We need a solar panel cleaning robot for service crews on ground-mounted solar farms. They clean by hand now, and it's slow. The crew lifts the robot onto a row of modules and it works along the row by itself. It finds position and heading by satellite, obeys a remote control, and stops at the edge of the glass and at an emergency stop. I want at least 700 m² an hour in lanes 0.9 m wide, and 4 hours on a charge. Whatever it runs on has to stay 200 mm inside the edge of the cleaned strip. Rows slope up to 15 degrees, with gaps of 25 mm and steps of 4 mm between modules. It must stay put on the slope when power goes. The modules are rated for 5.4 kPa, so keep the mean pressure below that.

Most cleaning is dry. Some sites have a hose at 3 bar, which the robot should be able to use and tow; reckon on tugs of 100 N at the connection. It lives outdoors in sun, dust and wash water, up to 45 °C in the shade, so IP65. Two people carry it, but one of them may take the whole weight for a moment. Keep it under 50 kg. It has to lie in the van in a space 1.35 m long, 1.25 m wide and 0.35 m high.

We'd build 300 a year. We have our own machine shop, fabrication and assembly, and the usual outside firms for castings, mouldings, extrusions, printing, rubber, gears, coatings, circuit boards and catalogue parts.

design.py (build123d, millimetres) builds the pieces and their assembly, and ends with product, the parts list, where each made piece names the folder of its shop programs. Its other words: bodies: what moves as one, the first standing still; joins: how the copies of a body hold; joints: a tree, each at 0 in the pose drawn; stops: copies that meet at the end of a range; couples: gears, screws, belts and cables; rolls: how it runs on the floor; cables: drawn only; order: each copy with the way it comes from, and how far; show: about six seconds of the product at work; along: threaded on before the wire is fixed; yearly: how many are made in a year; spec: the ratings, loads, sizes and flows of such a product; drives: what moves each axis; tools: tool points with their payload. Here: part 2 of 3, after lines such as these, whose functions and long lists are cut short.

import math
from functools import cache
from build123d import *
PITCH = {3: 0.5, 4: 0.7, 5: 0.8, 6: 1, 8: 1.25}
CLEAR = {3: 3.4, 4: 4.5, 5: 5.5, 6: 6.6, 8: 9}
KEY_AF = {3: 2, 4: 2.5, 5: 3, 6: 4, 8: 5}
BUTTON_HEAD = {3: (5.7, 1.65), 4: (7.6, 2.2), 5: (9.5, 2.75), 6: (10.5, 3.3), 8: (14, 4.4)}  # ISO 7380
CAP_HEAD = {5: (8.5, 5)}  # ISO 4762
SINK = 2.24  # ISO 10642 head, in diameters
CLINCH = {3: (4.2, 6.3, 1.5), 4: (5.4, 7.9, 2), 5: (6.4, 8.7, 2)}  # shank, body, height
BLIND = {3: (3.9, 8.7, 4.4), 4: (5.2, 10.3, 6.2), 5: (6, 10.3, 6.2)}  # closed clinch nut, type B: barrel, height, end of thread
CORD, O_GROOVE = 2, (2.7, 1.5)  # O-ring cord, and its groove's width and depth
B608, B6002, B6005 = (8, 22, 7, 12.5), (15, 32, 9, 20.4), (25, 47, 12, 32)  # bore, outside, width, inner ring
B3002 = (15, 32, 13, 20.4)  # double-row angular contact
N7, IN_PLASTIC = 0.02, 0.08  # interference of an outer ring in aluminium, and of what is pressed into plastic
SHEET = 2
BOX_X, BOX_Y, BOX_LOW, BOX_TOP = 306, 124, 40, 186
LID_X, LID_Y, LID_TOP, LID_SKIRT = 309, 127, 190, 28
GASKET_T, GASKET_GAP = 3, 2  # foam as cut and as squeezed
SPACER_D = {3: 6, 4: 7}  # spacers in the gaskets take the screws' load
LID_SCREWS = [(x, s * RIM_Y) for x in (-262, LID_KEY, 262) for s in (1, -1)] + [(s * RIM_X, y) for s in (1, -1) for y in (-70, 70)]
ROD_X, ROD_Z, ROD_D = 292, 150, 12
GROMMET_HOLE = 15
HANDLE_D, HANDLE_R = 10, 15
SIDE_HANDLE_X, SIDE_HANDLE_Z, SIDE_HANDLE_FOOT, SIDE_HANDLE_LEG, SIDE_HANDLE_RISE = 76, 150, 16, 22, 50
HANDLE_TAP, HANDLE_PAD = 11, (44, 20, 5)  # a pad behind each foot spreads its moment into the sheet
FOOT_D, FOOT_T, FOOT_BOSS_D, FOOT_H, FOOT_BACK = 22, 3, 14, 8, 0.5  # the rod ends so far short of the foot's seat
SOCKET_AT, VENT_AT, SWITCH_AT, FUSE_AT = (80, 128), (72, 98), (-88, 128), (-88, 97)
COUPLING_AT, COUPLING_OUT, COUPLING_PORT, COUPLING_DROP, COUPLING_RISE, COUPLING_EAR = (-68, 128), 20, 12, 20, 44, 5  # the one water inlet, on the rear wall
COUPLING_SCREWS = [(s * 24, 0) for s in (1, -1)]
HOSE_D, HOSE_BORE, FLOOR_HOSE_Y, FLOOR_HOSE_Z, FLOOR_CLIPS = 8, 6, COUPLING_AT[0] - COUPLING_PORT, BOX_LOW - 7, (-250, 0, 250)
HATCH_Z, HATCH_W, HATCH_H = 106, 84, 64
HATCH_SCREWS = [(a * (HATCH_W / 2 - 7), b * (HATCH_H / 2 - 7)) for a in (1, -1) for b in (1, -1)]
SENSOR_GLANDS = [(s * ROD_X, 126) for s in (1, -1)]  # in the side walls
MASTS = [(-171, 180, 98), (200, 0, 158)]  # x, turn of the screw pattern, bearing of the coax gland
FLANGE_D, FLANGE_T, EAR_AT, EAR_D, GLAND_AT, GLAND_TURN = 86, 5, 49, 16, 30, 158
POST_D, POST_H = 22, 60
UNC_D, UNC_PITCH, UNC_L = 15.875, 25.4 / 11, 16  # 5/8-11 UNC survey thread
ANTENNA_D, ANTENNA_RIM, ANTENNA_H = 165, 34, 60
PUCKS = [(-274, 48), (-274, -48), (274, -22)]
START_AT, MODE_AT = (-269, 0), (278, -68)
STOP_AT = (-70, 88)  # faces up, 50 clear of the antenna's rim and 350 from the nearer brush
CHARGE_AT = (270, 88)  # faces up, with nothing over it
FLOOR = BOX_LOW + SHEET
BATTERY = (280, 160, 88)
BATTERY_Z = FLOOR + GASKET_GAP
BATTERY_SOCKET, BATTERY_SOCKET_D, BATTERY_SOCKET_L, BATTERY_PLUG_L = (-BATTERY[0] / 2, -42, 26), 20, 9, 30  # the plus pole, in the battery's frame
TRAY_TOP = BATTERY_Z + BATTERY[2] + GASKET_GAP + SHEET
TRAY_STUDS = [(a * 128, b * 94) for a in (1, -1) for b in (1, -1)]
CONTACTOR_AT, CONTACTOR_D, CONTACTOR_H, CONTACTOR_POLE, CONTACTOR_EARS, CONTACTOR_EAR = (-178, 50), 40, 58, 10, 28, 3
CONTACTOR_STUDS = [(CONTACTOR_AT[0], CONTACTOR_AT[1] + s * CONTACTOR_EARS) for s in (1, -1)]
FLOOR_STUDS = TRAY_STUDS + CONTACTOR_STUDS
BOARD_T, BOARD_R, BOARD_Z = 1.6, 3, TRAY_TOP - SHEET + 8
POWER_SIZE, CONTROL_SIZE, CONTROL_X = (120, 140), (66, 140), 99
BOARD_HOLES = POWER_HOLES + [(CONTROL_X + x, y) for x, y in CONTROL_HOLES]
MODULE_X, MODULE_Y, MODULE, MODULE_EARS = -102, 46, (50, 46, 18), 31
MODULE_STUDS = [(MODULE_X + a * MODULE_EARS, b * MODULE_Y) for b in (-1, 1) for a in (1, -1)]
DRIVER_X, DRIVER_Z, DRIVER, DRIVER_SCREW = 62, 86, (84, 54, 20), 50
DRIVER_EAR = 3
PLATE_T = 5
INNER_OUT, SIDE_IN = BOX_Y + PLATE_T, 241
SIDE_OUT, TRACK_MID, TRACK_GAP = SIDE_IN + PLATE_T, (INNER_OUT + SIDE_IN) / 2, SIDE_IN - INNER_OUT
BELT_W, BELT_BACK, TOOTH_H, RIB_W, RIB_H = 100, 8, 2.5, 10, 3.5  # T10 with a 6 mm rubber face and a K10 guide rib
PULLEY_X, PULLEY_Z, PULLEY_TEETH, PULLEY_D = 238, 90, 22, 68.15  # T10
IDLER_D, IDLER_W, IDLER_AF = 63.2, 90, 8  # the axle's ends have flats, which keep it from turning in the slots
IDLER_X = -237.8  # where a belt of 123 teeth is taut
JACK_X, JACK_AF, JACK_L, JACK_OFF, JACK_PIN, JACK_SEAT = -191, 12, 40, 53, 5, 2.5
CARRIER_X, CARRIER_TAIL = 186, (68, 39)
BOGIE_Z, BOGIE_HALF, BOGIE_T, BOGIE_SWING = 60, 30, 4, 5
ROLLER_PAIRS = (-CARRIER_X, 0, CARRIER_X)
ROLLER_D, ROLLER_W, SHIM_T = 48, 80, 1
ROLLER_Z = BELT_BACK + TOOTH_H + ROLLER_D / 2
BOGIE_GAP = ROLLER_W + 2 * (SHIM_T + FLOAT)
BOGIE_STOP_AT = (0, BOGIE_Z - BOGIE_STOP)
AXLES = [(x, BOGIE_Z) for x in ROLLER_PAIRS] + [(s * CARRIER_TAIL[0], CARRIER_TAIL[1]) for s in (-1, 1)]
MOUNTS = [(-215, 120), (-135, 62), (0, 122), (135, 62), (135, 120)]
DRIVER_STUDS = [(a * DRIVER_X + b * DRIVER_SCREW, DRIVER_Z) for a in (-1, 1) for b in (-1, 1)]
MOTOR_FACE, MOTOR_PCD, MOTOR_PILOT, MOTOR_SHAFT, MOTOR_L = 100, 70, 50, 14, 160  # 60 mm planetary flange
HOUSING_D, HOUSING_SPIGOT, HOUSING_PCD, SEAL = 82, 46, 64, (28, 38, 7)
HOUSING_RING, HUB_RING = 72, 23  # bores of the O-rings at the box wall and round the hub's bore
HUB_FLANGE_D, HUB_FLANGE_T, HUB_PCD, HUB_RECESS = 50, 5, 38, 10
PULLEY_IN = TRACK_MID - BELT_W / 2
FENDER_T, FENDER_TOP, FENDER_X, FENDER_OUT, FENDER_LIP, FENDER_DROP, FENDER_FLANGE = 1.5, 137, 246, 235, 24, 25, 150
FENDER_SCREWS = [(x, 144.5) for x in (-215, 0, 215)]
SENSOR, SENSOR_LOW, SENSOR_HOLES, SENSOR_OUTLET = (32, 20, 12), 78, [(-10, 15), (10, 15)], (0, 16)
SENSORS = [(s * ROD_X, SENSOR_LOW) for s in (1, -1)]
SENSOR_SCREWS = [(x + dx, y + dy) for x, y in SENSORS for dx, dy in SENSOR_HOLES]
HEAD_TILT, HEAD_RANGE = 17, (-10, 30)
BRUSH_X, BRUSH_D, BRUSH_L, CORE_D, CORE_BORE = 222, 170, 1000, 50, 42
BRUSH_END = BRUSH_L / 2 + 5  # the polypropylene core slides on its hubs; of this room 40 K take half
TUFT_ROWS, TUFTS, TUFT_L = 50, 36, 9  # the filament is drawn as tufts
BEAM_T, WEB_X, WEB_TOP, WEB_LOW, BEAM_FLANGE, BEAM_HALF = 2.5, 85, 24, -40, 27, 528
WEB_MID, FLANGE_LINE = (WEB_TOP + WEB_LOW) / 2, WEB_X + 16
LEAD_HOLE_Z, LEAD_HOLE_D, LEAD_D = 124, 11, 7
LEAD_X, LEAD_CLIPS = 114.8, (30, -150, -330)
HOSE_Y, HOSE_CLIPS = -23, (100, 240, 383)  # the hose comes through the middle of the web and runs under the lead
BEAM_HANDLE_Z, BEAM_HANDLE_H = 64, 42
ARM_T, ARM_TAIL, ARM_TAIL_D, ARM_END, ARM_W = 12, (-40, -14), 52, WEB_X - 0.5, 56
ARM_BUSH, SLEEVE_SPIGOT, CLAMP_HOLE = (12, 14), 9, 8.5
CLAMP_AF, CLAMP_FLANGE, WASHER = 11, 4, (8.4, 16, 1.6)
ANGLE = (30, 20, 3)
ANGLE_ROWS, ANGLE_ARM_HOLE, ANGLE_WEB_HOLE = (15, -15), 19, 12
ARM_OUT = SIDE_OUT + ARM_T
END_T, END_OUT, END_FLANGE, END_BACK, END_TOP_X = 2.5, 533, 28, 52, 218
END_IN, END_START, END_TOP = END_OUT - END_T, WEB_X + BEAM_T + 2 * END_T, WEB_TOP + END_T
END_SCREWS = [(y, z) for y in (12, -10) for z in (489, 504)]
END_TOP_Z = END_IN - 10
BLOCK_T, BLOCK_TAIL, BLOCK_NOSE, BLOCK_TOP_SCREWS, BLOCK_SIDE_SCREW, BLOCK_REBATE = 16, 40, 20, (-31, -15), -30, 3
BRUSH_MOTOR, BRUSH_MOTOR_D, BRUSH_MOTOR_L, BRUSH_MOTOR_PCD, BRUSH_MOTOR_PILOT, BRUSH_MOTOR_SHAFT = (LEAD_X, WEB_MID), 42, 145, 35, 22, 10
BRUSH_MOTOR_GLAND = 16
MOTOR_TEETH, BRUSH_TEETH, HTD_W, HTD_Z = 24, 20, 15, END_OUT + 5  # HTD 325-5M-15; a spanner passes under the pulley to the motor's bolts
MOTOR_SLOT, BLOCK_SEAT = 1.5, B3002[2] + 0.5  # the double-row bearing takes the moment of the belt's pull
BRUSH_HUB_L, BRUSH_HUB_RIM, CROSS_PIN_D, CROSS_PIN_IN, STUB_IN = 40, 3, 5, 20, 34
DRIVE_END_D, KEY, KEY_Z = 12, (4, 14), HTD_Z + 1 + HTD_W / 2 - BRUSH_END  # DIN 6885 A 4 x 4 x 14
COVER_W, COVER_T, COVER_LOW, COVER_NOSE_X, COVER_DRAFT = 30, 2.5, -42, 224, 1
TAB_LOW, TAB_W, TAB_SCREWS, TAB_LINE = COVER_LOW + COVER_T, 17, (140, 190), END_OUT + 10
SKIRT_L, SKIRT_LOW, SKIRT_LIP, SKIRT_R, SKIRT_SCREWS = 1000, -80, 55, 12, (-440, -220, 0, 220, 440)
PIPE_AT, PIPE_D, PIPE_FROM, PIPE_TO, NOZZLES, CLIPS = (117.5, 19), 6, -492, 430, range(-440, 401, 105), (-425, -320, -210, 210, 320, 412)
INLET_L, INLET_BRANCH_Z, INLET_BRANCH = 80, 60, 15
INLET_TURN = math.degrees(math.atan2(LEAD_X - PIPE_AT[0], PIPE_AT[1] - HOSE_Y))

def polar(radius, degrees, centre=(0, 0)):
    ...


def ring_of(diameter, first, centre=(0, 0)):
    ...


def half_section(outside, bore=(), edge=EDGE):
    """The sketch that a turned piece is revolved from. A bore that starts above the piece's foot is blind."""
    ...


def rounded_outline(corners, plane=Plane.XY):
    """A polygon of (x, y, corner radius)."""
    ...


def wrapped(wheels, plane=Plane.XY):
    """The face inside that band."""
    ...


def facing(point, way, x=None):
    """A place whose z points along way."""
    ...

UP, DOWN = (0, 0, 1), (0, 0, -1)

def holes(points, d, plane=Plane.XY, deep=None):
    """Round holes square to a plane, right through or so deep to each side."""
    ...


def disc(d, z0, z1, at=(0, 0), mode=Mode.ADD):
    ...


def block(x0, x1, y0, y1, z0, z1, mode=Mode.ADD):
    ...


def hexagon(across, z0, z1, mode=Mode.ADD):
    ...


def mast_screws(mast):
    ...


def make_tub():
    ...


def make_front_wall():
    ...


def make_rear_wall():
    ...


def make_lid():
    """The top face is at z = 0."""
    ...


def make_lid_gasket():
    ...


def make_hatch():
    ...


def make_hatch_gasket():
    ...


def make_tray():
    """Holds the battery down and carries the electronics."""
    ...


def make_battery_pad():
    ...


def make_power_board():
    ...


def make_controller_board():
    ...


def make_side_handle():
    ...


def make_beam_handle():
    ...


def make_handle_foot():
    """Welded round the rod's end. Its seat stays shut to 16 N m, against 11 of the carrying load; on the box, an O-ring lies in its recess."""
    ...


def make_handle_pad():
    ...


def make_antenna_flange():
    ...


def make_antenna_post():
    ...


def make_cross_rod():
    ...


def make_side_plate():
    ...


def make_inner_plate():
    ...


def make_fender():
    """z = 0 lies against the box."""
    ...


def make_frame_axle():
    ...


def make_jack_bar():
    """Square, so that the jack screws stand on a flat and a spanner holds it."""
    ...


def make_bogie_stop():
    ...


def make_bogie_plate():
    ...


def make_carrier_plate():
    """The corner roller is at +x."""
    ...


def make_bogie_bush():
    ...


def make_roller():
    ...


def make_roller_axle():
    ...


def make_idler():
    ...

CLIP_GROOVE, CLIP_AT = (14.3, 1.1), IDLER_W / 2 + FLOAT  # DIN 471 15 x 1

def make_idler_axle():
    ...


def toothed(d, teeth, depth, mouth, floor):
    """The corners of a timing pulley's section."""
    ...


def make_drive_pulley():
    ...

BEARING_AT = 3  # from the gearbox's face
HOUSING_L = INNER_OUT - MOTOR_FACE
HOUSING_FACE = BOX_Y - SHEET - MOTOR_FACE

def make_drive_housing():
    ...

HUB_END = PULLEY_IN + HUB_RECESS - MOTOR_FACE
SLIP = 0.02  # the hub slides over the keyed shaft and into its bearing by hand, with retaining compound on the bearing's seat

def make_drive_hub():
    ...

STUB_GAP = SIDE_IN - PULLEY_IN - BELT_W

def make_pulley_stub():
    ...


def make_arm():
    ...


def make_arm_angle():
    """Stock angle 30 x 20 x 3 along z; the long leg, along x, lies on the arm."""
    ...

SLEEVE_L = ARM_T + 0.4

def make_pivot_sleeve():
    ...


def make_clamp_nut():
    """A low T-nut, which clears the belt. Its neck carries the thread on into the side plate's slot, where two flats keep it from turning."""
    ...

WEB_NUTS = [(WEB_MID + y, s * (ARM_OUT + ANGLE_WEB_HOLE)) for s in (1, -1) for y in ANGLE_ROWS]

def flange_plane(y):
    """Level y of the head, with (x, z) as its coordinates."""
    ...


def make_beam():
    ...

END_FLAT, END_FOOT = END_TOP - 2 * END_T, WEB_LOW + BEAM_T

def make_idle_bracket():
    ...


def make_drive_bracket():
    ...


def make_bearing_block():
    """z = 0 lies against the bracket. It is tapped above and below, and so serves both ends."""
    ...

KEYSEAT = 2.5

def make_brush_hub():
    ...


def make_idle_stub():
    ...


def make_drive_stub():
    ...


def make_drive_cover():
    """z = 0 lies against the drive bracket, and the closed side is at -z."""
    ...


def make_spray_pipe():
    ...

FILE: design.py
# ================================================================ bought parts
def shank(size, length, top=0):
    lead = min(0.12 * size, 0.6)
    with BuildSketch(Plane.XZ) as section:
        Polygon((0, top), (size / 2, top), (size / 2, lead - length), (size / 2 - lead, -length), (0, -length), align=None)
    revolve(section.sketch, Axis.Z)


@cache
def make_button_screw(size, length):
    d, h = BUTTON_HEAD[size]
    with BuildPart() as screw:
        with BuildSketch(Plane.XZ):
            Polygon((0, 0), (d / 2, 0), (d / 2, 0.15 * h), (0.45 * d, 0.4 * h), (0.33 * d, 0.78 * h), (0.2 * d, h), (0, h), align=None)
        revolve(axis=Axis.Z)
        shank(size, length)
        hexagon(KEY_AF[size], 0.3 * h, h, Mode.SUBTRACT)
    return screw.part


@cache
def make_cap_screw(size, length):
    d, h = CAP_HEAD[size]
    with BuildPart() as screw:
        disc(d, 0, h)
        chamfer(screw.edges().sort_by(Axis.Z)[-1], 0.4)
        shank(size, length)
        hexagon(size - 1, 0.45 * h, h, Mode.SUBTRACT)
    return screw.part


def make_hex_bolt(size, length, across, height):
    with BuildPart() as bolt:
        hexagon(across, 0, height)
        shank(size, length)
    return bolt.part


@cache
def make_sunk_screw(size, length):
    with BuildPart() as screw:
        Cone(size / 2, SINK * size / 2, (SINK - 1) * size / 2, align=(Align.CENTER, Align.CENTER, Align.MAX))
        shank(size, length)
        hexagon(KEY_AF[size], -0.44 * size, 0, Mode.SUBTRACT)
    return screw.part


@cache
def make_set_screw(size, length):
    with BuildPart() as screw:
        shank(size, length)
        hexagon(size / 2, -0.5 * size, 0, Mode.SUBTRACT)
    return screw.part


@cache
def make_clinch_nut(size):
    neck, d, h = CLINCH[size]
    with BuildPart() as nut:
        revolve(half_section([(neck, -0.9, 0), (d, 0, h)], [(size, -0.9, h)], 0), Axis.Z)
    return nut.part


@cache
def make_blind_nut(size):
    (neck, d, _), (barrel, height, threaded) = CLINCH[size], BLIND[size]
    with BuildPart() as nut:
        revolve(half_section([(neck + 0.06, -0.9, 0), (d, 0, 2.1), (barrel, 2.1, height)], edge=0), Axis.Z)
        disc(size, -0.9, threaded + 2, mode=Mode.SUBTRACT)
    return nut.part


@cache
def make_o_ring(bore):
    with BuildPart() as ring:
        Torus((bore + CORD) / 2, CORD / 2)
    return ring.part


@cache
def make_ring(bore, outside, length, edge=0):
    with BuildPart() as ring:
        revolve(half_section([(outside, 0, length)], [(bore, 0, length)] if bore else (), edge), Axis.Z)
    return ring.part


def make_inner_ring(bearing):
    return make_ring(bearing[0], bearing[3], bearing[2], 0.3)


def make_outer_ring(bearing):
    return make_ring(bearing[3] + 0.5, bearing[1], bearing[2], 0.3)


@cache
def make_nut(size, across, height):
    with BuildPart() as nut:
        hexagon(across, 0, height)
        holes([(0, 0)], size)
    return nut.part


def make_circlip():
    with BuildPart() as clip:
        add(make_ring(CLIP_GROOVE[0], 19, 1))
        block(0, 10, -1.5, 1.5, 0, 1, Mode.SUBTRACT)
    return clip.part


def make_lock_nut():
    with BuildPart() as nut:
        hexagon(7, 0, 3.2)
        disc(6.4, 3.2, 5)
        holes([(0, 0)], 4)
    return nut.part


@cache
def make_stepped(*steps, bore=0, edge=0.4):
    """A round bought part, from steps (diameter, from, to)."""
    with BuildPart() as part:
        revolve(half_section(steps, [(bore, steps[0][1], steps[-1][2])] if bore else (), edge), Axis.Z)
    return part.part


def make_track_belt():
    """The teeth are drawn on the level runs only; the slits in the face and the notches in the rib, which let it round the corner rollers, are left out."""
    outer = CARRIER_X + BOGIE_HALF
    tips = [(outer, ROLLER_Z, ROLLER_D / 2), (PULLEY_X, PULLEY_Z, PULLEY_D / 2 - TOOTH_H), (IDLER_X, PULLEY_Z, IDLER_D / 2), (-outer, ROLLER_Z, ROLLER_D / 2)]
    grown = lambda more: wrapped([(x, y, r + more) for x, y, r in tips])
    with BuildPart() as belt:
        with BuildSketch():
            add(grown(TOOTH_H + BELT_BACK))
            add(grown(0), mode=Mode.SUBTRACT)
            with Locations((PULLEY_X, PULLEY_Z)):
                Circle(PULLEY_D / 2, mode=Mode.SUBTRACT)
            with Locations(*[(x, y) for x in range(-220, 221, 10) for y in (PULLEY_Z + IDLER_D / 2,)], *[(x, BELT_BACK + TOOTH_H) for x in range(-195, 196, 10)]):
                Rectangle(5.6, 2 * TOOTH_H, mode=Mode.SUBTRACT)
        extrude(amount=BELT_W / 2, both=True)
        with BuildSketch():
            add(grown(TOOTH_H + 1))
            add(grown(-RIB_H), mode=Mode.SUBTRACT)
        extrude(amount=RIB_W / 2, both=True)
    return belt.part


def shaft_room(d):
    """Where a gearbox holds its output shaft and planet carrier."""
    disc(d + 0.1, -20, 5, mode=Mode.SUBTRACT)
    disc(2 * d + 0.2, -30.1, -19.9, mode=Mode.SUBTRACT)


def make_travel_gearmotor():
    """Gearbox, motor and brake, behind the flange face at z = 0."""
    with BuildPart() as motor:
        with BuildSketch():
            RectangleRounded(60, 60, 4)
        extrude(amount=-8)
        revolve(half_section([(54, -MOTOR_L, -135), (57, -135, -65), (60, -65, -8), (MOTOR_PILOT - 0.04, -8, BEARING_AT)]), Axis.Z)
        disc(40, 0.5, BEARING_AT, mode=Mode.SUBTRACT)
        shaft_room(MOTOR_SHAFT)
        holes(ring_of(MOTOR_PCD, 45), CLEAR[5])
        block(-34, -25, -8, 8, -128, -112)  # lead outlet
    return motor.part


@cache
def make_motor_shaft(d, length, key_w, key_out, key_from, key_to):
    with BuildPart() as shaft:
        revolve(half_section([(2 * d, -30, -20), (d, -20, length)]), Axis.Z)
        with BuildSketch(Plane.YZ):
            with Locations((0, (key_from + key_to) / 2)):
                SlotOverall(key_to - key_from, key_w, rotation=90)
        extrude(amount=key_out)
    return shaft.part


def make_brush_gearmotor():
    with BuildPart() as motor:
        tail = -BRUSH_MOTOR_L
        revolve(half_section([(14, tail - BRUSH_MOTOR_GLAND, tail), (BRUSH_MOTOR_D - 1, tail, -55), (BRUSH_MOTOR_D, -55, 0), (BRUSH_MOTOR_PILOT, 0, 2)]), Axis.Z)
        hexagon(16, tail - 4, tail)  # the lead's gland
        shaft_room(BRUSH_MOTOR_SHAFT)
        holes(ring_of(BRUSH_MOTOR_PCD, 45), 4, deep=9)
    return motor.part


def htd_radius(teeth):
    return teeth * 5 / (2 * math.pi) - 0.57


HTD_L = HTD_W + 4


def make_htd_pulley(teeth, bore, key_w, key_out):
    with BuildPart() as pulley:
        with BuildSketch():
            Polygon(*toothed(2 * htd_radius(teeth), teeth, 2.1, 3.2, 1.6), align=None)
        extrude(amount=HTD_L)
        for z in (0, HTD_L - 1):
            disc(2 * htd_radius(teeth) + 4.5, z, z + 1)
        holes([(0, 0)], bore)
        block(0, key_out, -key_w / 2, key_w / 2, 0, HTD_L, Mode.SUBTRACT)
        holes([(0, HTD_L / 2)], 4, Plane.XZ.offset(15), 15)  # M4
    return pulley.part


def make_brush_belt():
    wheels = [(*BRUSH_MOTOR, htd_radius(MOTOR_TEETH)), (BRUSH_X, 0, htd_radius(BRUSH_TEETH))]
    with BuildPart() as belt:
        with BuildSketch():
            add(wrapped([(x, y, r + 1.7) for x, y, r in wheels]))
            add(wrapped(wheels), mode=Mode.SUBTRACT)
        extrude(amount=HTD_W / 2, both=True)
    return belt.part


def make_key():
    with BuildPart() as key:
        with BuildSketch():
            SlotOverall(KEY[1], KEY[0])
        extrude(amount=KEY[0])
    return key.part


def make_brush():
    row, root = BRUSH_L / TUFT_ROWS, BRUSH_D / 2 - TUFT_L
    with BuildPart() as tufts:
        with BuildSketch():
            Polygon(*[polar(root + 0.5 if k % 2 else BRUSH_D / 2, 180 * k / TUFTS) for k in range(2 * TUFTS)], align=None)
        extrude(amount=row / 2 - 1, both=True)
    with BuildPart() as brush:
        disc(2 * root, -BRUSH_L / 2, BRUSH_L / 2)
        with Locations(*[Location((0, 0, (k + 0.5) * row - BRUSH_L / 2), (0, 0, HEAD_TILT + k * 144 / TUFTS)) for k in range(TUFT_ROWS)]):
            add(tufts.part)
        holes([(0, 0)], CORE_BORE)
        for s in (1, -1):  # drive slots in the core
            block(-CORE_D / 2 - 0.5, CORE_D / 2 + 0.5, -CROSS_PIN_D / 2 - 0.2, CROSS_PIN_D / 2 + 0.2, s * BRUSH_L / 2, s * (BRUSH_L / 2 - CROSS_PIN_IN - 4), Mode.SUBTRACT)
    return brush.part


def make_skirt():
    with BuildPart() as skirt:
        edge, web = WEB_X + SKIRT_LIP, WEB_X + 1
        with BuildSketch(Plane.XY.offset(BEAM_HALF)):
            Polygon((web, WEB_LOW), (web, WEB_LOW - 8), (web + 0.5, SKIRT_LOW), (web + 3.5, SKIRT_LOW), (web + 5, WEB_LOW - 8), (web + 5, WEB_LOW - 2), (edge, WEB_LOW - 2), (edge, WEB_LOW), align=None)
        extrude(amount=SKIRT_L, dir=DOWN)
        with BuildSketch(Plane.YZ):
            with Locations((SKIRT_LOW, BEAM_HALF - SKIRT_L / 2)):
                RectangleRounded(-2 * SKIRT_LOW, SKIRT_L, SKIRT_R, align=(Align.MIN, Align.CENTER))
        extrude(amount=edge, mode=Mode.INTERSECT)
        holes([(FLANGE_LINE, z) for z in SKIRT_SCREWS], CLEAR[4], flange_plane(WEB_LOW), 4)
        holes([(FLANGE_LINE, END_TOP_Z)], 9, flange_plane(WEB_LOW), 4)  # passes the bracket's screw
    return skirt.part


def make_pipe_clip():
    edge = WEB_X + BEAM_FLANGE
    with BuildPart() as clip:
        disc(PIPE_D + 2.4, -3, 3, PIPE_AT)
        block(edge - 4, edge + 3, WEB_TOP - BEAM_T - 1.5, WEB_TOP + 0.8, -3, 3)
        block(edge - 4, edge, WEB_TOP - BEAM_T, WEB_TOP, -3, 3, Mode.SUBTRACT)
        holes([PIPE_AT], PIPE_D)
    return clip.part


def make_clip(stand):
    """Its base is stuck to x = 0, and it holds a lead or hose along z, so far off."""
    with BuildPart() as clip:
        block(0, 2, -9, 9, -12, 12)
        block(0, stand, -1.5, 1.5, -4, 4)
        disc(HOSE_D + 3.3, -4, 4, (stand, 0))
        holes([(stand, 0)], HOSE_D + 0.3)
    return clip.part


def pipe_fitting(length):
    """Set 12 onto the pipe, whose end is at z = 0."""
    revolve(half_section([(10, -12, length - 12)]), Axis.Z)
    disc(PIPE_D - IN_PLASTIC, -12, 0, mode=Mode.SUBTRACT)  # its ferrule grips the pipe


def make_pipe_cap():
    with BuildPart() as cap:
        pipe_fitting(17)
    return cap.part


def make_pipe_inlet():
    """The branch points to -y. Its hose is clipped to the web, and so keeps the jets' aim."""
    with BuildPart() as inlet:
        pipe_fitting(INLET_L)
        with Locations(facing((0, 0, INLET_BRANCH_Z), (0, -1, 0))):
            disc(HOSE_D, 0, INLET_BRANCH)
            disc(PIPE_D - 1, 0, INLET_BRANCH, mode=Mode.SUBTRACT)
        disc(PIPE_D - 2, 0, INLET_BRANCH_Z + 3, mode=Mode.SUBTRACT)
    return inlet.part


def make_hose_coupling():
    """z = 0 lies on the wall and y is up: a swivelling nipple above, and a port for each head below."""
    with BuildPart() as coupling:
        Box(2 * COUPLING_PORT + 12, 28, COUPLING_OUT + 9, align=(Align.CENTER, Align.CENTER, Align.MIN))
        with BuildSketch():
            RectangleRounded(2 * COUPLING_SCREWS[0][0] + 12, 20, 4)
        extrude(amount=COUPLING_EAR)
        holes(COUPLING_SCREWS, CLEAR[5])
        with Locations(facing((0, 0, COUPLING_OUT), (0, 1, 0))):
            for d, z0, z1 in ((17, 14, 22), (13, 22, 32), (10, 32, 36), (12, 36, COUPLING_RISE)):
                disc(d, z0, z1)
            for s in (1, -1):
                disc(11, -COUPLING_DROP, 0, (s * COUPLING_PORT, 0))
                disc(HOSE_BORE, -COUPLING_DROP, 0, (s * COUPLING_PORT, 0), Mode.SUBTRACT)
            disc(7, 0, COUPLING_RISE, mode=Mode.SUBTRACT)
        holes([(0, COUPLING_OUT)], HOSE_D, Plane.YZ, COUPLING_PORT + 4)
    return coupling.part


def make_edge_sensor():
    """z = 0 lies on the side plate, and it looks along -y."""
    with BuildPart() as sensor:
        with BuildSketch():
            RectangleRounded(*SENSOR[:2], 3, align=(Align.CENTER, Align.MIN))
        extrude(amount=SENSOR[2])
        disc(6, -PLATE_T, 0, SENSOR_OUTLET)  # lines the lead's hole
        holes(SENSOR_HOLES, CLEAR[3])
        holes([(0, SENSOR[2] / 2)], 10, Plane.XZ, 0.5)  # transducer
    return sensor.part


def make_contactor():
    with BuildPart() as contactor:
        disc(CONTACTOR_D, 0, CONTACTOR_H)
        with BuildSketch():
            SlotCenterToCenter(2 * CONTACTOR_EARS, 14, rotation=90)
        extrude(amount=CONTACTOR_EAR)
        holes([(0, s * CONTACTOR_EARS) for s in (1, -1)], CLEAR[4])
        for s in (1, -1):
            disc(10, CONTACTOR_H, CONTACTOR_H + 12, (0, s * CONTACTOR_POLE))
    return contactor.part


def make_pole_cap():
    """Covers the contactor's battery pole. The main lead enters from above, and the logic lead leaves by the slot."""
    with BuildPart() as cap:
        disc(16, 0, 18)
        disc(10 - IN_PLASTIC, 0, 12, mode=Mode.SUBTRACT)
        disc(7, 12, 18, mode=Mode.SUBTRACT)
        block(-9, -4, -1.7, 1.7, 0, 10.7, Mode.SUBTRACT)
    return cap.part


def make_antenna():
    """z = 0 sits on the post."""
    r = ANTENNA_D / 2 - 3
    shoulder = (r - 3, ANTENNA_RIM + 12)
    with BuildPart() as antenna:
        with BuildSketch(Plane.XZ) as section:
            with BuildLine():
                Polyline((0, ANTENNA_H), (0, 0), (16, 0), (17, 10), (42, 14), (r - 4, ANTENNA_RIM - 8), (r, ANTENNA_RIM - 4), (r, ANTENNA_RIM + 4), shoulder)
                TangentArc((0, ANTENNA_H), shoulder, tangent=(1, 0))
            make_face()
            fillet(section.vertices().sort_by_distance((*shoulder, 0))[0], 6)
        revolve(axis=Axis.Z)
        disc(UNC_D, 0, UNC_L + 3, mode=Mode.SUBTRACT)
        disc(11, 2, 14, (GLAND_AT, 0))  # TNC socket
        disc(8, ANTENNA_H - 0.5, ANTENNA_H, mode=Mode.SUBTRACT)  # dimple in the crown
    return antenna.part


def make_antenna_bumper():
    r = ANTENNA_D / 2
    with BuildPart() as bumper:
        revolve(rounded_outline([(r - 3, ANTENNA_RIM - 4, 0), (r, ANTENNA_RIM - 4, 2.5), (r, ANTENNA_RIM + 3, 2.5), (r - 3, ANTENNA_RIM + 3, 0)], Plane.XZ), Axis.Z)
    return bumper.part


def make_socketed(steps, d, depth):
    """A plug that screws over a socket at z = 0."""
    with BuildPart() as plug:
        revolve(half_section(steps), Axis.Z)
        disc(d, -depth, 0, mode=Mode.SUBTRACT)
    return plug.part


def make_head_plug():
    with BuildPart() as plug:
        with BuildSketch(Plane.XZ):
            Polygon((0, 9), (10, 9), (10, 0), (12, 0), (12.5, 0.5), (12.5, 10), (10.5, 11), (10, 26), (7.5, 28), (5.5, 38), (0, 38), align=None)
        revolve(axis=Axis.Z)
    return plug.part


def make_gland():
    with BuildPart() as gland:
        revolve(half_section([(12, -8, 5.5), (16.7, 5.5, 17), (14, 17, 22)], [(5, -8, 22)]), Axis.Z)
        hexagon(15, 0, 3.5)
        holes([(0, 0)], 5)
    return gland.part


def make_puck():
    with BuildPart() as puck:
        Cone(26, 24, 15, align=(Align.CENTER, Align.CENTER, Align.MIN))
        fillet(puck.edges().sort_by(Axis.Z)[-1], 3)
        disc(12, -10, 0)
    return puck.part


def make_main_switch():
    with BuildPart() as switch:
        revolve(half_section([(20, -30, -12), (22, -12, 0), (27, 0, 3), (20, 3, 7)]), Axis.Z)
        block(-2.5, 2.5, -9, 9, 7, 15)
    return switch.part


def make_battery():
    with BuildPart() as battery:
        Box(*BATTERY, align=(Align.CENTER, Align.CENTER, Align.MIN))
        fillet(battery.edges(), 4)
        with Locations(facing(BATTERY_SOCKET, (-1, 0, 0))):
            disc(BATTERY_SOCKET_D, 0, BATTERY_SOCKET_L)
    return battery.part


def make_driver():
    """z = 0 is the cooling face."""
    with BuildPart() as driver:
        Box(*DRIVER, align=(Align.CENTER, Align.CENTER, Align.MAX))
        chamfer(driver.edges().filter_by(Axis.Z), 2)
        block(-DRIVER_SCREW - 6, DRIVER_SCREW + 6, -10, 10, -DRIVER_EAR, 0)
        holes([(s * DRIVER_SCREW, 0) for s in (1, -1)], CLEAR[4])
    return driver.part


def make_module():
    with BuildPart() as module:
        Box(*MODULE, align=(Align.CENTER, Align.CENTER, Align.MIN))
        fillet(module.edges().filter_by(Axis.Z), 3)
        block(-MODULE_EARS - 5, MODULE_EARS + 5, -8, 8, 0, 1.5)
        holes([(s * MODULE_EARS, 0) for s in (1, -1)], CLEAR[4])
    return module.part


# ================================================================ places
HALVES = [Rot(0, 0, 0), Rot(0, 0, 180)]
TRACKS = [half * Plane.XZ.location for half in HALVES]  # left, right
HEADS = [half * Plane.XZ.location * Pos(ROD_X, ROD_Z) * Rot(0, 0, -HEAD_TILT) for half in HALVES[::-1]]  # front, rear
WALLS = [half * Pos(BOX_X, 0, 0) for half in HALVES[::-1]]  # front, rear
FRONT, REAR = WALLS
FLIP = Rot(180, 0, 0)
ENDS = [Pos(), FLIP]  # a head's idle end, its drive end
DRIVES = [t * Pos(PULLEY_X, PULLEY_Z, MOTOR_FACE) for t in TRACKS]
IDLERS = [t * Pos(IDLER_X, PULLEY_Z, TRACK_MID) for t in TRACKS]
PAIRS = [t * Pos(x, BOGIE_Z, TRACK_MID) for t in TRACKS for x in ROLLER_PAIRS]
BOGIE_PLACES = PAIRS[1::3]
CARRIER_PLATES = [t * Pos(s * CARRIER_X, BOGIE_Z, TRACK_MID + side * (BOGIE_GAP + BOGIE_T) / 2) * Rot(0, 90 - 90 * s, 0) * Pos(0, 0, -BOGIE_T / 2) for t in TRACKS for s in (-1, 1) for side in (1, -1)]
CARRIER_AXLES = [t * Pos(s * x, y, TRACK_MID) for t in TRACKS for s in (-1, 1) for x, y in ((CARRIER_X, BOGIE_Z), CARRIER_TAIL)]
ROLLERS = [p * Pos(s * BOGIE_HALF, ROLLER_Z - BOGIE_Z) for p in PAIRS for s in (-1, 1)]
SIDE_FEET = [t * Pos(s * SIDE_HANDLE_X, SIDE_HANDLE_Z, BOX_Y) for t in TRACKS for s in (1, -1)]
BRUSH_ENDS = [h * Pos(BRUSH_X, 0) * e for h in HEADS for e in ENDS]
BRUSH_MOTORS = [h * Pos(*BRUSH_MOTOR, -END_IN) * FLIP for h in HEADS]
MAST_PLACES = [Pos(x, 0, LID_TOP) * Rot(0, 0, turn) for x, _, turn in MASTS]
ANTENNA_Z = FLANGE_T + POST_H
HATCH = FRONT * facing((0, 0, HATCH_Z), (1, 0, 0))
COUPLING = REAR * facing((0, *COUPLING_AT), (1, 0, 0))
INLETS = [h * Pos(*PIPE_AT, PIPE_TO) * Rot(0, 0, INLET_TURN) for h in HEADS]
UNDER_LID = LID_TOP - SHEET
OUT, IN = (1, 0, 0), (-1, 0, 0)


def on_wall(wall, at, x=0, way=OUT):
    return wall * facing((x, *at), way)


def beside(point, z, s):
    """On a head: at z on the side s, pointing outward."""
    return facing((*point, s * z), (0, 0, s))


if __name__ == "__main__":
    button, cap, sunk, clinch, blind = make_button_screw, make_cap_screw, make_sunk_screw, make_clinch_nut, make_blind_nut
    tub, front_wall, rear_wall, lid, tray = make_tub(), make_front_wall(), make_rear_wall(), make_lid(), make_tray()
    pad, rod, side_handle, beam_handle = make_battery_pad(), make_cross_rod(), make_side_handle(), make_beam_handle()
    flange, post, antenna, bumper, puck, gland = make_antenna_flange(), make_antenna_post(), make_antenna(), make_antenna_bumper(), make_puck(), make_gland()
    side_plate, inner_plate, fender, frame_axle, jack_bar = make_side_plate(), make_inner_plate(), make_fender(), make_frame_axle(), make_jack_bar()
    bogie_plate, bogie_bush, roller, roller_axle = make_bogie_plate(), make_bogie_bush(), make_roller(), make_roller_axle()
    idler, idler_axle, pulley, housing, hub, pulley_stub = make_idler(), make_idler_axle(), make_drive_pulley(), make_drive_housing(), make_drive_hub(), make_pulley_stub()
    track_belt, travel_motor, driver, module, lock_nut = make_track_belt(), make_travel_gearmotor(), make_driver(), make_module(), make_lock_nut()
    arm, arm_angle, sleeve, beam = make_arm(), make_arm_angle(), make_pivot_sleeve(), make_beam()
    idle_bracket, drive_bracket, bearing_block, cover = make_idle_bracket(), make_drive_bracket(), make_bearing_block(), make_drive_cover()
    brush, brush_hub, idle_stub, drive_stub, key = make_brush(), make_brush_hub(), make_idle_stub(), make_drive_stub(), make_key()
    brush_motor, brush_belt, skirt, head_plug = make_brush_gearmotor(), make_brush_belt(), make_skirt(), make_head_plug()
    motor_pulley, brush_pulley = make_htd_pulley(MOTOR_TEETH, BRUSH_MOTOR_SHAFT, 3, 6.4), make_htd_pulley(BRUSH_TEETH, DRIVE_END_D, KEY[0], 7.8)
    pipe, pipe_clip, pipe_inlet, pipe_cap = make_spray_pipe(), make_pipe_clip(), make_pipe_inlet(), make_pipe_cap()
    tnc_plug = make_socketed([(8, -24, -16), (15, -16, 0)], 11, 7)
    handle_pad, bogie_stop, clamp_nut, lead_clip, motor_bolt = make_handle_pad(), make_bogie_stop(), make_clamp_nut(), make_clip(LEAD_X - WEB_X - BEAM_T), make_hex_bolt(4, 10, 7, 2.8)
    handle_foot, carrier_plate, edge_sensor, floor_clip = make_handle_foot(), make_carrier_plate(), make_edge_sensor(), make_clip(BOX_LOW - FLOOR_HOSE_Z)
    web_grommet = make_stepped((15, -1.5, 0), (LEAD_HOLE_D, 0, BEAM_T), (15, BEAM_T, BEAM_T + 1.5), bore=HOSE_D)
    circlip, sides = make_circlip(), (1, -1)
    assembly = Compound(children=[
        Pos() * tub,  # Tub-1
        FRONT * front_wall,  # Front wall-1
        REAR * rear_wall,  # Rear wall-1
        *[facing((x, y, BOX_TOP - SHEET), DOWN) * blind(4) for x, y in LID_SCREWS],  # Rim nut
        *[t * facing((x, y, BOX_Y - SHEET), DOWN) * blind(5) for t in TRACKS for x, y in MOUNTS],  # Mount nut
        *[t * facing((x, y, BOX_Y - SHEET), DOWN) * blind(4) for t in TRACKS for x, y in FENDER_SCREWS],  # Fender nut
        *[HATCH * facing((x, y, -SHEET), DOWN) * blind(3) for x, y in HATCH_SCREWS],  # Hatch nut
        *[Pos(x, y, BOX_LOW) * make_ring(0, 4, 12) for x, y in FLOOR_STUDS],  # Floor stud
        *[t * facing((x, y, BOX_Y), DOWN) * make_ring(0, 4, 12) for t in TRACKS for x, y in DRIVER_STUDS],  # Driver stud
        HATCH * make_hatch_gasket(),  # Hatch gasket-1

        *[HATCH * Pos(x, y) * make_ring(3.2, SPACER_D[3], GASKET_GAP) for x, y in HATCH_SCREWS],  # Hatch spacer
        HATCH * Pos(0, 0, GASKET_GAP) * make_hatch(),  # Hatch-1
        *[HATCH * Pos(x, y, GASKET_GAP + SHEET) * button(3, 10) for x, y in HATCH_SCREWS],  # Hatch screw
        *[t * Pos(s * ROD_X, ROD_Z, BOX_Y) * make_stepped((18, -SHEET - 1.5, -SHEET), (GROMMET_HOLE, -SHEET, 0), (18, 0, 1.5), bore=ROD_D - 0.5) for t in TRACKS for s in sides],  # Rod grommet
        *[h * Pos(0, 0, -SIDE_IN) * rod for h in HEADS],  # Cross rod
        *[f * Pos(0, 0, O_GROOVE[1] / 2) * make_o_ring(HANDLE_D) for f in SIDE_FEET],  # Handle seal
        *[f * handle_foot for f in SIDE_FEET],  # Side handle foot
        *[t * Pos(0, SIDE_HANDLE_Z, BOX_Y + FOOT_BACK) * side_handle for t in TRACKS],  # Side handle
        *[t * facing((s * SIDE_HANDLE_X, SIDE_HANDLE_Z, BOX_Y - SHEET), DOWN, (0, 1, 0)) * handle_pad for t in TRACKS for s in sides],  # Side handle pad
        *[t * facing((s * SIDE_HANDLE_X, SIDE_HANDLE_Z, BOX_Y - SHEET - HANDLE_PAD[2]), DOWN) * button(5, 16) for t in TRACKS for s in sides],  # Side handle screw
        # panel fittings
        *[on_wall(w, SOCKET_AT) * make_stepped((20, -16, 0), (27, 0, 3), (20, 3, 12)) for w in WALLS],  # Head socket
        *[on_wall(w, SOCKET_AT, -SHEET, IN) * make_nut(20, 24, 4) for w in WALLS],  # Socket nut
        *[on_wall(w, SOCKET_AT, 3) * head_plug for w in WALLS],  # Head plug
        on_wall(FRONT, SWITCH_AT) * make_main_switch(),  # Main switch-1
        on_wall(FRONT, SWITCH_AT, -SHEET, IN) * make_nut(22, 25, 4),  # Switch nut-1
        on_wall(FRONT, FUSE_AT) * make_stepped((12, -25, -10), (16, -10, 0), (23, 0, 3), (20, 3, 13)),  # Fuse holder-1
        Pos(*CHARGE_AT, LID_TOP) * make_stepped((16, -10, 0), (23, 0, 3), (20, 3, 13)),  # Charge socket-1
        Pos(*STOP_AT, LID_TOP) * make_stepped((16, -28, 0), (21, 0, 4), (14, 4, 11), (40, 11, 21), edge=1.2),  # Stop button-1
        *[p * make_nut(16, 19, 4) for p in (on_wall(FRONT, FUSE_AT, -SHEET, IN), facing((*CHARGE_AT, UNDER_LID), DOWN), facing((*STOP_AT, UNDER_LID), DOWN))],  # Panel nut
        on_wall(FRONT, VENT_AT) * make_stepped((12, -9, 0), (17, 0, 5), (13, 5, 32)),  # Breather-1
        on_wall(FRONT, VENT_AT, -SHEET, IN) * make_nut(12, 15, 3),  # Breather nut-1
        *[t * Pos(x, y, BOX_Y) * gland for t in TRACKS for x, y in SENSOR_GLANDS],  # Sensor gland
        *[t * facing((x, y, BOX_Y - SHEET), DOWN) * make_nut(12, 15, 4) for t in TRACKS for x, y in SENSOR_GLANDS],  # Sensor nut
        *[t * Pos(x, y, SIDE_OUT) * edge_sensor for t in TRACKS for x, y in SENSORS],  # Edge sensor
        *[t * Pos(x, y, SIDE_OUT + SENSOR[2]) * button(3, 16) for t in TRACKS for x, y in SENSOR_SCREWS],  # Sensor screw
        *[COUPLING * facing((x, y, -SHEET), DOWN) * blind(5) for x, y in COUPLING_SCREWS],  # Coupling nut
        COUPLING * make_hose_coupling(),  # Hose coupling-1
        *[COUPLING * Pos(x, y, COUPLING_EAR) * button(5, 12) for x, y in COUPLING_SCREWS],  # Coupling screw
        *[facing((x, FLOOR_HOSE_Y, BOX_LOW), OUT, DOWN) * floor_clip for x in FLOOR_CLIPS],  # Floor clip
        # battery and electronics
        Pos(*CONTACTOR_AT, FLOOR) * make_contactor(),  # Contactor-1
        Pos(CONTACTOR_AT[0], CONTACTOR_AT[1] + CONTACTOR_POLE, FLOOR + CONTACTOR_H) * make_pole_cap(),  # Pole cap-1
        *[Pos(x, y, FLOOR + CONTACTOR_EAR) * lock_nut for x, y in CONTACTOR_STUDS],  # Contactor nut
        *[Pos(0, 0, z) * pad for z in (FLOOR, TRAY_TOP - SHEET - GASKET_T)],  # Battery pad
        Pos(0, 0, BATTERY_Z) * make_battery(),  # Battery-1
        facing((*BATTERY_SOCKET[:2], BATTERY_Z + BATTERY_SOCKET[2]), OUT) * make_socketed([(10, -BATTERY_PLUG_L, -20), (24, -20, 0)], BATTERY_SOCKET_D, BATTERY_SOCKET_L),  # Battery plug-1
        Pos() * tray,  # Tray-1
        *[Pos(x, y, FLOOR + SHEET) * lock_nut for x, y in TRAY_STUDS],  # Tray nut
        *[Pos(x, y, TRAY_TOP - SHEET) * make_ring(3, CLINCH[3][0], 8) for x, y in BOARD_HOLES],  # Standoff
        *[Pos(x, y, TRAY_TOP - SHEET) * make_ring(0, 4, 12) for x, y in MODULE_STUDS],  # Module stud
        Pos(0, 0, BOARD_Z) * make_power_board(),  # Power board-1
        Pos(CONTROL_X, 0, BOARD_Z) * make_controller_board(),  # Controller board-1
        *[Pos(x, y, BOARD_Z + BOARD_T) * button(3, 6) for x, y in BOARD_HOLES],  # Board screw
        Pos(MODULE_X, -MODULE_Y, TRAY_TOP) * module,  # RTK receiver-1
        Pos(MODULE_X, MODULE_Y, TRAY_TOP) * module,  # Radio modem-1
        *[Pos(x, y, TRAY_TOP + 1.5) * lock_nut for x, y in MODULE_STUDS],  # Module nut
        *[t * Pos(s * DRIVER_X, DRIVER_Z, BOX_Y - SHEET) * driver for t in TRACKS for s in (-1, 1)],  # Motor driver
        *[t * facing((x, y, BOX_Y - SHEET - DRIVER_EAR), DOWN) * lock_nut for t in TRACKS for x, y in DRIVER_STUDS],  # Driver nut
        # lid
        Pos(0, 0, BOX_TOP) * make_lid_gasket(),  # Lid gasket-1
        *[Pos(x, y, BOX_TOP) * make_ring(4.3, SPACER_D[4], GASKET_GAP) for x, y in LID_SCREWS],  # Lid spacer
        Pos(0, 0, LID_TOP) * lid,  # Lid-1
        *[Pos(x, y, LID_TOP) * button(4, 10) for x, y in LID_SCREWS],  # Lid screw
        *[facing((x, y, UNDER_LID), DOWN) * blind(5) for m in MASTS for x, y in mast_screws(m)],  # Mast nut
        *[m * Rot(0, 0, -GLAND_TURN) * flange for m in MAST_PLACES],  # Antenna flange
        *[Pos(x, y, LID_TOP + FLANGE_T) * cap(5, 12) for m in MASTS for x, y in mast_screws(m)],  # Mast screw
        *[m * Pos(0, 0, FLANGE_T) * post for m in MAST_PLACES],  # Antenna post
        *[m * FLIP * sunk(6, 16) for m in MAST_PLACES],  # Post screw
        *[m * Pos(GLAND_AT, 0) * gland for m in MAST_PLACES],  # Coax gland
        *[m * facing((GLAND_AT, 0, -SHEET), DOWN) * make_nut(12, 15, 4) for m in MAST_PLACES],  # Gland nut
        *[m * Pos(0, 0, ANTENNA_Z) * antenna for m in MAST_PLACES],  # GNSS antenna
        *[m * Pos(0, 0, ANTENNA_Z) * bumper for m in MAST_PLACES],  # Antenna bumper
        *[m * Pos(GLAND_AT, 0, ANTENNA_Z + 9) * tnc_plug for m in MAST_PLACES],  # TNC plug
        *[Pos(x, y, LID_TOP) * puck for x, y in PUCKS[:2]],  # Radio antenna
        Pos(*PUCKS[2], LID_TOP) * puck,  # Cellular antenna-1
        Pos(*START_AT, LID_TOP) * make_stepped((12, -16, 0), (20, 0, 4), (13, 4, 8)),  # Start button-1
        *[facing((x, y, UNDER_LID), DOWN) * make_nut(12, 15, 3) for x, y in PUCKS + [START_AT]],  # Lid nut
        Pos(*MODE_AT, LID_TOP) * make_stepped((12, -14, -SHEET), (6, -SHEET, 7), (3, 7, 17)),  # Mode switch-1
        Pos(*MODE_AT, LID_TOP) * make_nut(6, 9, 3),  # Mode switch nut-1
        # track units
        *[t * Pos(0, 0, BOX_Y) * inner_plate for t in TRACKS],  # Inner plate
        *[t * Pos(0, 0, SIDE_IN) * side_plate for t in TRACKS],  # Side plate
        *[t * Pos(x, y, INNER_OUT) * button(5, 12) for t in TRACKS for x, y in MOUNTS],  # Mount screw
        *[t * Pos(x, y, INNER_OUT) * frame_axle for t in TRACKS for x, y in AXLES],  # Frame axle
        *[t * Pos(JACK_X, PULLEY_Z, INNER_OUT) * jack_bar for t in TRACKS],  # Jack bar
        *[t * facing((x, y, BOX_Y), DOWN) * sunk(6, 16) for t in TRACKS for x, y in AXLES + [(JACK_X, PULLEY_Z)]],  # Inner axle screw
        *[t * Pos(x, y, SIDE_OUT) * sunk(6, 16) for t in TRACKS for x, y in AXLES + [(PULLEY_X, PULLEY_Z)]],  # Outer axle screw
        *[t * Pos(*BOGIE_STOP_AT, INNER_OUT) * bogie_stop for t in TRACKS],  # Bogie stop
        *[t * facing((*BOGIE_STOP_AT, BOX_Y), DOWN) * sunk(5, 12) for t in TRACKS],  # Bogie stop screw
        *[t * Pos(0, 0, BOX_Y) * fender for t in TRACKS],  # Fender
        *[t * Pos(x, y, BOX_Y + FENDER_T) * button(4, 8) for t in TRACKS for x, y in FENDER_SCREWS],  # Fender screw
        *[t * Pos(0, 0, TRACK_MID) * track_belt for t in TRACKS],  # Track belt
        *[d * housing for d in DRIVES],  # Drive housing
        *[d * Pos(0, 0, HOUSING_FACE - O_GROOVE[1] / 2) * make_o_ring(HOUSING_RING) for d in DRIVES],  # Housing O-ring
        *[d * Pos(x, y, HOUSING_L) * sunk(5, 16) for d in DRIVES for x, y in ring_of(HOUSING_PCD, 0)],  # Housing screw
        *[d * Pos(0, 0, BEARING_AT) * make_outer_ring(B6005) for d in DRIVES],  # Drive bearing outer
        *[d * Pos(0, 0, BEARING_AT) * make_inner_ring(B6005) for d in DRIVES],  # Drive bearing inner
        *[d * Pos(0, 0, HOUSING_L - SEAL[2]) * make_ring(*SEAL, 0.4) for d in DRIVES],  # Shaft seal
        *[d * travel_motor for d in DRIVES],  # Travel gearmotor
        *[d * make_motor_shaft(MOTOR_SHAFT - SLIP, 32, 5, 9, 6, 30) for d in DRIVES],  # Travel motor shaft
        *[d * facing((x, y, -8), DOWN) * cap(5, 16) for d in DRIVES for x, y in ring_of(MOTOR_PCD, 45)],  # Travel motor screw
        *[d * hub for d in DRIVES],  # Drive hub
        *[d * Pos(0, 0, HUB_END + O_GROOVE[1] / 2) * make_o_ring(HUB_RING) for d in DRIVES],  # Hub O-ring
        *[d * Pos(0, 0, PULLEY_IN - MOTOR_FACE) * pulley for d in DRIVES],  # Drive pulley
        *[d * facing((x, y, HUB_END - HUB_FLANGE_T), DOWN) * cap(5, 14) for d in DRIVES for x, y in ring_of(HUB_PCD, 45)],  # Hub screw
        *[t * Pos(PULLEY_X, PULLEY_Z, SIDE_IN - STUB_GAP - B6002[2]) * make_outer_ring(B6002) for t in TRACKS],  # Pulley bearing outer
        *[t * Pos(PULLEY_X, PULLEY_Z, SIDE_IN - STUB_GAP - B6002[2]) * make_inner_ring(B6002) for t in TRACKS],  # Pulley bearing inner
        *[t * Pos(PULLEY_X, PULLEY_Z, SIDE_IN) * pulley_stub for t in TRACKS],  # Pulley stub
        *[i * idler for i in IDLERS],  # Idler
        *[i * idler_axle for i in IDLERS],  # Idler axle
        *[i * e * Pos(0, 0, IDLER_W / 2 - B6002[2]) * make_outer_ring(B6002) for i in IDLERS for e in ENDS],  # Idler bearing outer
        *[i * e * Pos(0, 0, IDLER_W / 2 - B6002[2]) * make_inner_ring(B6002) for i in IDLERS for e in ENDS],  # Idler bearing inner
        *[i * e * Pos(0, 0, CLIP_AT) * circlip for i in IDLERS for e in ENDS],  # Circlip
        *[i * facing((JACK_X - JACK_AF / 2 - JACK_L - IDLER_X, 0, s * JACK_OFF), IN) * make_set_screw(5, JACK_L) for i in IDLERS for s in sides],  # Jack screw
        *[b * Pos(0, 0, z) * bogie_plate for b in BOGIE_PLACES for z in (BOGIE_GAP / 2, -BOGIE_GAP / 2 - BOGIE_T)],  # Bogie plate
        *[b * e * Pos(0, 0, BOGIE_GAP / 2 + BOGIE_T) * FLIP * bogie_bush for b in BOGIE_PLACES for e in ENDS],  # Bogie bush
        *[p * carrier_plate for p in CARRIER_PLATES],  # Carrier plate
        *[a * e * Pos(0, 0, BOGIE_GAP / 2 + BOGIE_T) * FLIP * bogie_bush for a in CARRIER_AXLES for e in ENDS],  # Carrier bush
        *[r * roller for r in ROLLERS],  # Roller
        *[r * Pos(0, 0, -BOGIE_GAP / 2) * roller_axle for r in ROLLERS],  # Roller axle
        *[r * e * Pos(0, 0, ROLLER_W / 2 - B608[2]) * make_outer_ring(B608) for r in ROLLERS for e in ENDS],  # Roller bearing outer
        *[r * e * Pos(0, 0, ROLLER_W / 2 - B608[2]) * make_inner_ring(B608) for r in ROLLERS for e in ENDS],  # Roller bearing inner
        *[r * e * Pos(0, 0, ROLLER_W / 2) * make_ring(8.1, 12, SHIM_T) for r in ROLLERS for e in ENDS],  # Roller shim
        *[r * e * Pos(0, 0, BOGIE_GAP / 2 + BOGIE_T) * button(4, 12) for r in ROLLERS for e in ENDS],  # Roller screw
        # head hinges
        *[h * Pos(0, 0, z) * arm for h in HEADS for z in (SIDE_OUT, -ARM_OUT)],  # Arm
        *[h * beside((0, 0), SIDE_OUT, s) * make_ring(*ARM_BUSH, ARM_T, 0.3) for h in HEADS for s in sides],  # Arm bush
        *[h * beside((0, 0), SIDE_OUT, s) * sleeve for h in HEADS for s in sides],  # Pivot sleeve
        *[h * beside((0, 0), SIDE_OUT + SLEEVE_L + 2, s) * button(6, 30) for h in HEADS for s in sides],  # Pivot screw
        *[h * facing((*ARM_TAIL, s * (SIDE_IN - CLAMP_FLANGE)), (0, 0, s), (*ARM_TAIL, 0)) * clamp_nut for h in HEADS for s in sides],  # Clamp nut
        *[h * beside(ARM_TAIL, ARM_OUT, s) * make_ring(*WASHER) for h in HEADS for s in sides],  # Clamp washer
        *[h * beside(ARM_TAIL, ARM_OUT + WASHER[2], s) * button(8, 22) for h in HEADS for s in sides],  # Clamp screw
        *[h * facing((WEB_X, WEB_MID, s * ARM_OUT), (0, s, 0), IN) * arm_angle for h in HEADS for s in sides],  # Arm angle
        *[h * beside((WEB_X - ANGLE_ARM_HOLE, WEB_MID + y), ARM_OUT + ANGLE[2], s) * button(5, 14) for h in HEADS for s in sides for y in ANGLE_ROWS],  # Angle screw
        *[h * facing((WEB_X - ANGLE[2], y, z), IN) * cap(5, 10) for h in HEADS for y, z in WEB_NUTS],  # Beam screw
        # heads
        *[h * beam for h in HEADS],  # Beam
        *[h * facing((WEB_X + BEAM_T, y, z), OUT) * clinch(5) for h in HEADS for y, z in WEB_NUTS],  # Web nut
        *[h * facing((FLANGE_LINE, WEB_TOP - BEAM_T, s * END_TOP_Z), (0, -1, 0)) * clinch(4) for h in HEADS for s in sides],  # Top nut
        *[h * facing((FLANGE_LINE, WEB_LOW + BEAM_T, z), (0, 1, 0)) * clinch(4) for h in HEADS for z in SKIRT_SCREWS],  # Skirt nut
        *[h * facing((WEB_X, WEB_MID, LEAD_HOLE_Z), OUT) * web_grommet for h in HEADS],  # Lead grommet
        *[h * facing((WEB_X, HOSE_Y, 0), OUT) * web_grommet for h in HEADS],  # Hose grommet
        *[h * Pos(WEB_X + BEAM_T, WEB_MID, z) * lead_clip for h in HEADS for z in LEAD_CLIPS],  # Lead clip
        *[h * Pos(WEB_X + BEAM_T, HOSE_Y, z) * lead_clip for h in HEADS for z in HOSE_CLIPS],  # Hose clip
        *[h * facing((FLANGE_LINE, WEB_TOP + FOOT_BACK, 0), (0, 1, 0), UP) * beam_handle for h in HEADS],  # Beam handle
        *[h * facing((FLANGE_LINE, WEB_TOP, s * BEAM_HANDLE_Z), (0, 1, 0)) * handle_foot for h in HEADS for s in sides],  # Beam handle foot
        *[h * facing((FLANGE_LINE, WEB_TOP - BEAM_T, s * BEAM_HANDLE_Z), (0, -1, 0), UP) * handle_pad for h in HEADS for s in sides],  # Beam handle pad
        *[h * facing((FLANGE_LINE, WEB_TOP - BEAM_T - HANDLE_PAD[2], s * BEAM_HANDLE_Z), (0, -1, 0)) * button(5, 16) for h in HEADS for s in sides],  # Beam handle screw
        *[h * skirt for h in HEADS],  # Skirt
        *[h * facing((FLANGE_LINE, WEB_LOW - 2, z), (0, -1, 0)) * button(4, 8) for h in HEADS for z in SKIRT_SCREWS],  # Skirt screw
        *[h * Pos(*PIPE_AT) * pipe for h in HEADS],  # Spray pipe
        *[h * Pos(0, 0, z) * pipe_clip for h in HEADS for z in CLIPS],  # Pipe clip
        *[i * pipe_inlet for i in INLETS],  # Pipe inlet
        *[h * Pos(*PIPE_AT, PIPE_FROM) * FLIP * pipe_cap for h in HEADS],  # Pipe cap
        *[h * Pos(0, 0, END_OUT) * idle_bracket for h in HEADS],  # Idle bracket
        *[h * Pos(0, 0, -END_OUT) * drive_bracket for h in HEADS],  # Drive bracket
        *[h * facing((WEB_X + BEAM_T + END_T, y, s * z), OUT) * clinch(4) for h in HEADS for s in sides for y, z in END_SCREWS],  # Bracket nut
        *[h * facing((FLANGE_LINE, END_FOOT + END_T, s * END_TOP_Z), (0, 1, 0)) * clinch(4) for h in HEADS for s in sides],  # Foot nut
        *[h * facing((x, TAB_LOW + END_T, -TAB_LINE), (0, 1, 0)) * clinch(4) for h in HEADS for x in TAB_SCREWS],  # Cover nut
        *[h * facing((WEB_X, y, s * z), IN) * button(4, 8) for h in HEADS for s in sides for y, z in END_SCREWS],  # Bracket screw
        *[h * facing((FLANGE_LINE, WEB_LOW, s * END_TOP_Z), (0, -1, 0)) * button(4, 8) for h in HEADS for s in sides],  # Foot screw
        *[h * facing((x, END_TOP, s * END_TOP_Z), (0, 1, 0)) * button(4, 8) for h in HEADS for s in sides for x in (FLANGE_LINE, *(BRUSH_X + x for x in BLOCK_TOP_SCREWS))],  # Top screw
        *[e * Pos(0, 0, END_IN) * bearing_block for e in BRUSH_ENDS],  # Bearing block
        *[e * Pos(BLOCK_SIDE_SCREW, 0, END_OUT) * button(5, 12) for e in BRUSH_ENDS],  # Block screw
        *[e * Pos(0, 0, END_IN - BLOCK_SEAT) * make_outer_ring(B3002) for e in BRUSH_ENDS],  # Brush bearing outer
        *[e * Pos(0, 0, END_IN - BLOCK_SEAT) * make_inner_ring(B3002) for e in BRUSH_ENDS],  # Brush bearing inner
        *[e * brush for e in BRUSH_ENDS[::2]],  # Brush
        *[e * Pos(0, 0, BRUSH_END) * brush_hub for e in BRUSH_ENDS],  # Brush hub
        *[e * Pos(0, 0, BRUSH_END) * idle_stub for e in BRUSH_ENDS[::2]],  # Idle stub
        *[e * Pos(0, 0, BRUSH_END) * drive_stub for e in BRUSH_ENDS[1::2]],  # Drive stub
        *[e * facing((-CORE_D / 2, 0, BRUSH_END - CROSS_PIN_IN), OUT) * make_ring(3, CROSS_PIN_D + 0.08, CORE_D, 0.3) for e in BRUSH_ENDS],  # Cross pin
        *[e * facing((DRIVE_END_D / 2 - KEYSEAT, 0, BRUSH_END + KEY_Z), OUT, UP) * key for e in BRUSH_ENDS[1::2]],  # Key
        *[e * Pos(0, 0, HTD_Z - 1) * brush_pulley for e in BRUSH_ENDS[1::2]],  # Brush pulley
        *[e * facing((0, -DRIVE_END_D / 2 - 6, HTD_Z - 1 + HTD_L / 2), (0, -1, 0)) * make_set_screw(4, 6) for e in BRUSH_ENDS[1::2]],  # Brush pulley screw
        *[m * brush_motor for m in BRUSH_MOTORS],  # Brush gearmotor
        *[m * make_motor_shaft(BRUSH_MOTOR_SHAFT, 26, 3, 6.2, 7, 23) for m in BRUSH_MOTORS],  # Brush motor shaft
        *[m * Pos(x, y, END_T) * motor_bolt for m in BRUSH_MOTORS for x, y in ring_of(BRUSH_MOTOR_PCD, 45)],  # Brush motor screw
        *[m * Pos(0, 0, HTD_Z - 1 - END_IN) * motor_pulley for m in BRUSH_MOTORS],  # Motor pulley
        *[m * facing((0, -11, HTD_Z - 1 - END_IN + HTD_L / 2), (0, -1, 0)) * make_set_screw(4, 6) for m in BRUSH_MOTORS],  # Motor pulley screw
        *[h * Pos(0, 0, 1 - HTD_Z - HTD_L / 2) * brush_belt for h in HEADS],  # Brush belt
        *[h * Pos(0, 0, -END_OUT) * cover for h in HEADS],  # Drive cover
        *[h * facing((x, COVER_LOW - 0.12, -TAB_LINE), (0, -1, 0)) * button(4, 8) for h in HEADS for x in TAB_SCREWS],  # Cover screw
    ])


# ================================================================ product
def at(place, point=(0, 0, 0)):
    return [round(v, 4) for v in (place * Pos(*point)).position]


def along(place, way=UP):
    return [round(v, 6) for v in (place * Pos(*way)).position - place.position]


def times(way, length):
    return [v * length for v in way]


def of(name, k=0, each=1):
    """The k-th set of so many copies."""
    return [f"{name}-{k * each + i + 1}" for i in range(each)]


def one(name, k=0):
    return f"{name}-{k + 1}"


def put(names, way=None, travel=0, **more):
    return {"put": [names] if isinstance(names, str) else names, **({"from": list(way), "travel": travel} if way else {}), **more}


def put_inside(names, *moves):
    """Let down through the open top, then brought to its place by these moves, last first."""
    return put(names, path=[*map(list, moves), [0, 0, 160]])


def made(folder, material, finish, **more):
    return {"folder": folder, "material": material, "finish": finish, **more}


def thread(male, d, pitch, a, b):
    return {"male": male, "d": d, "pitch": pitch, "from": list(a), "to": list(b)}


def axial(male, d, pitch, z0, z1, x=0, y=0):
    return thread(male, d, pitch, (x, y, z0), (x, y, z1))


def bought(name, finish, grams, *threads, **more):
    return {"bought": name, "finish": finish, "grams": grams, **({"threads": list(threads)} if threads else {}), **more}


def panel_nut(d, pitch, height):
    return bought(f"panel nut M{d}x{pitch}", "nickel", round(d * height / 15, 1), axial(False, d, pitch, 0, height), material="brass")


def blind_nut(size):
    return bought(f"blind self-clinching nut M{size}", "stainless steel", {3: 0.8, 4: 1.5, 5: 1.6}[size], axial(False, size, PITCH[size], -0.9, BLIND[size][2]), material="stainless steel 303")


AL, SHEET_AL, STEEL, SHEET_STEEL, POM = "aluminium 6061-T6", "aluminium 5052-H32", "stainless steel 303", "stainless steel 304", "acetal (POM)"
DARK, WHITE, GREY, BLACK = "#66676b paint", "#e9e7e0 paint", "#adaeb2 paint", "black plastic"
TRAVEL_UNIT = "brushless gear motor 24 V 120 W 18:1 with Hall sensors and spring brake"
BRUSH_UNIT = "sealed brushless gear motor IP67 42 mm 24 V 100 W 19:1 with Hall sensors, shaft seal and lead gland"  # it stands in the brush's spray
BRUSH_BEARING = "double-row angular contact ball bearing 3002-2RS 15 x 32 x 13"
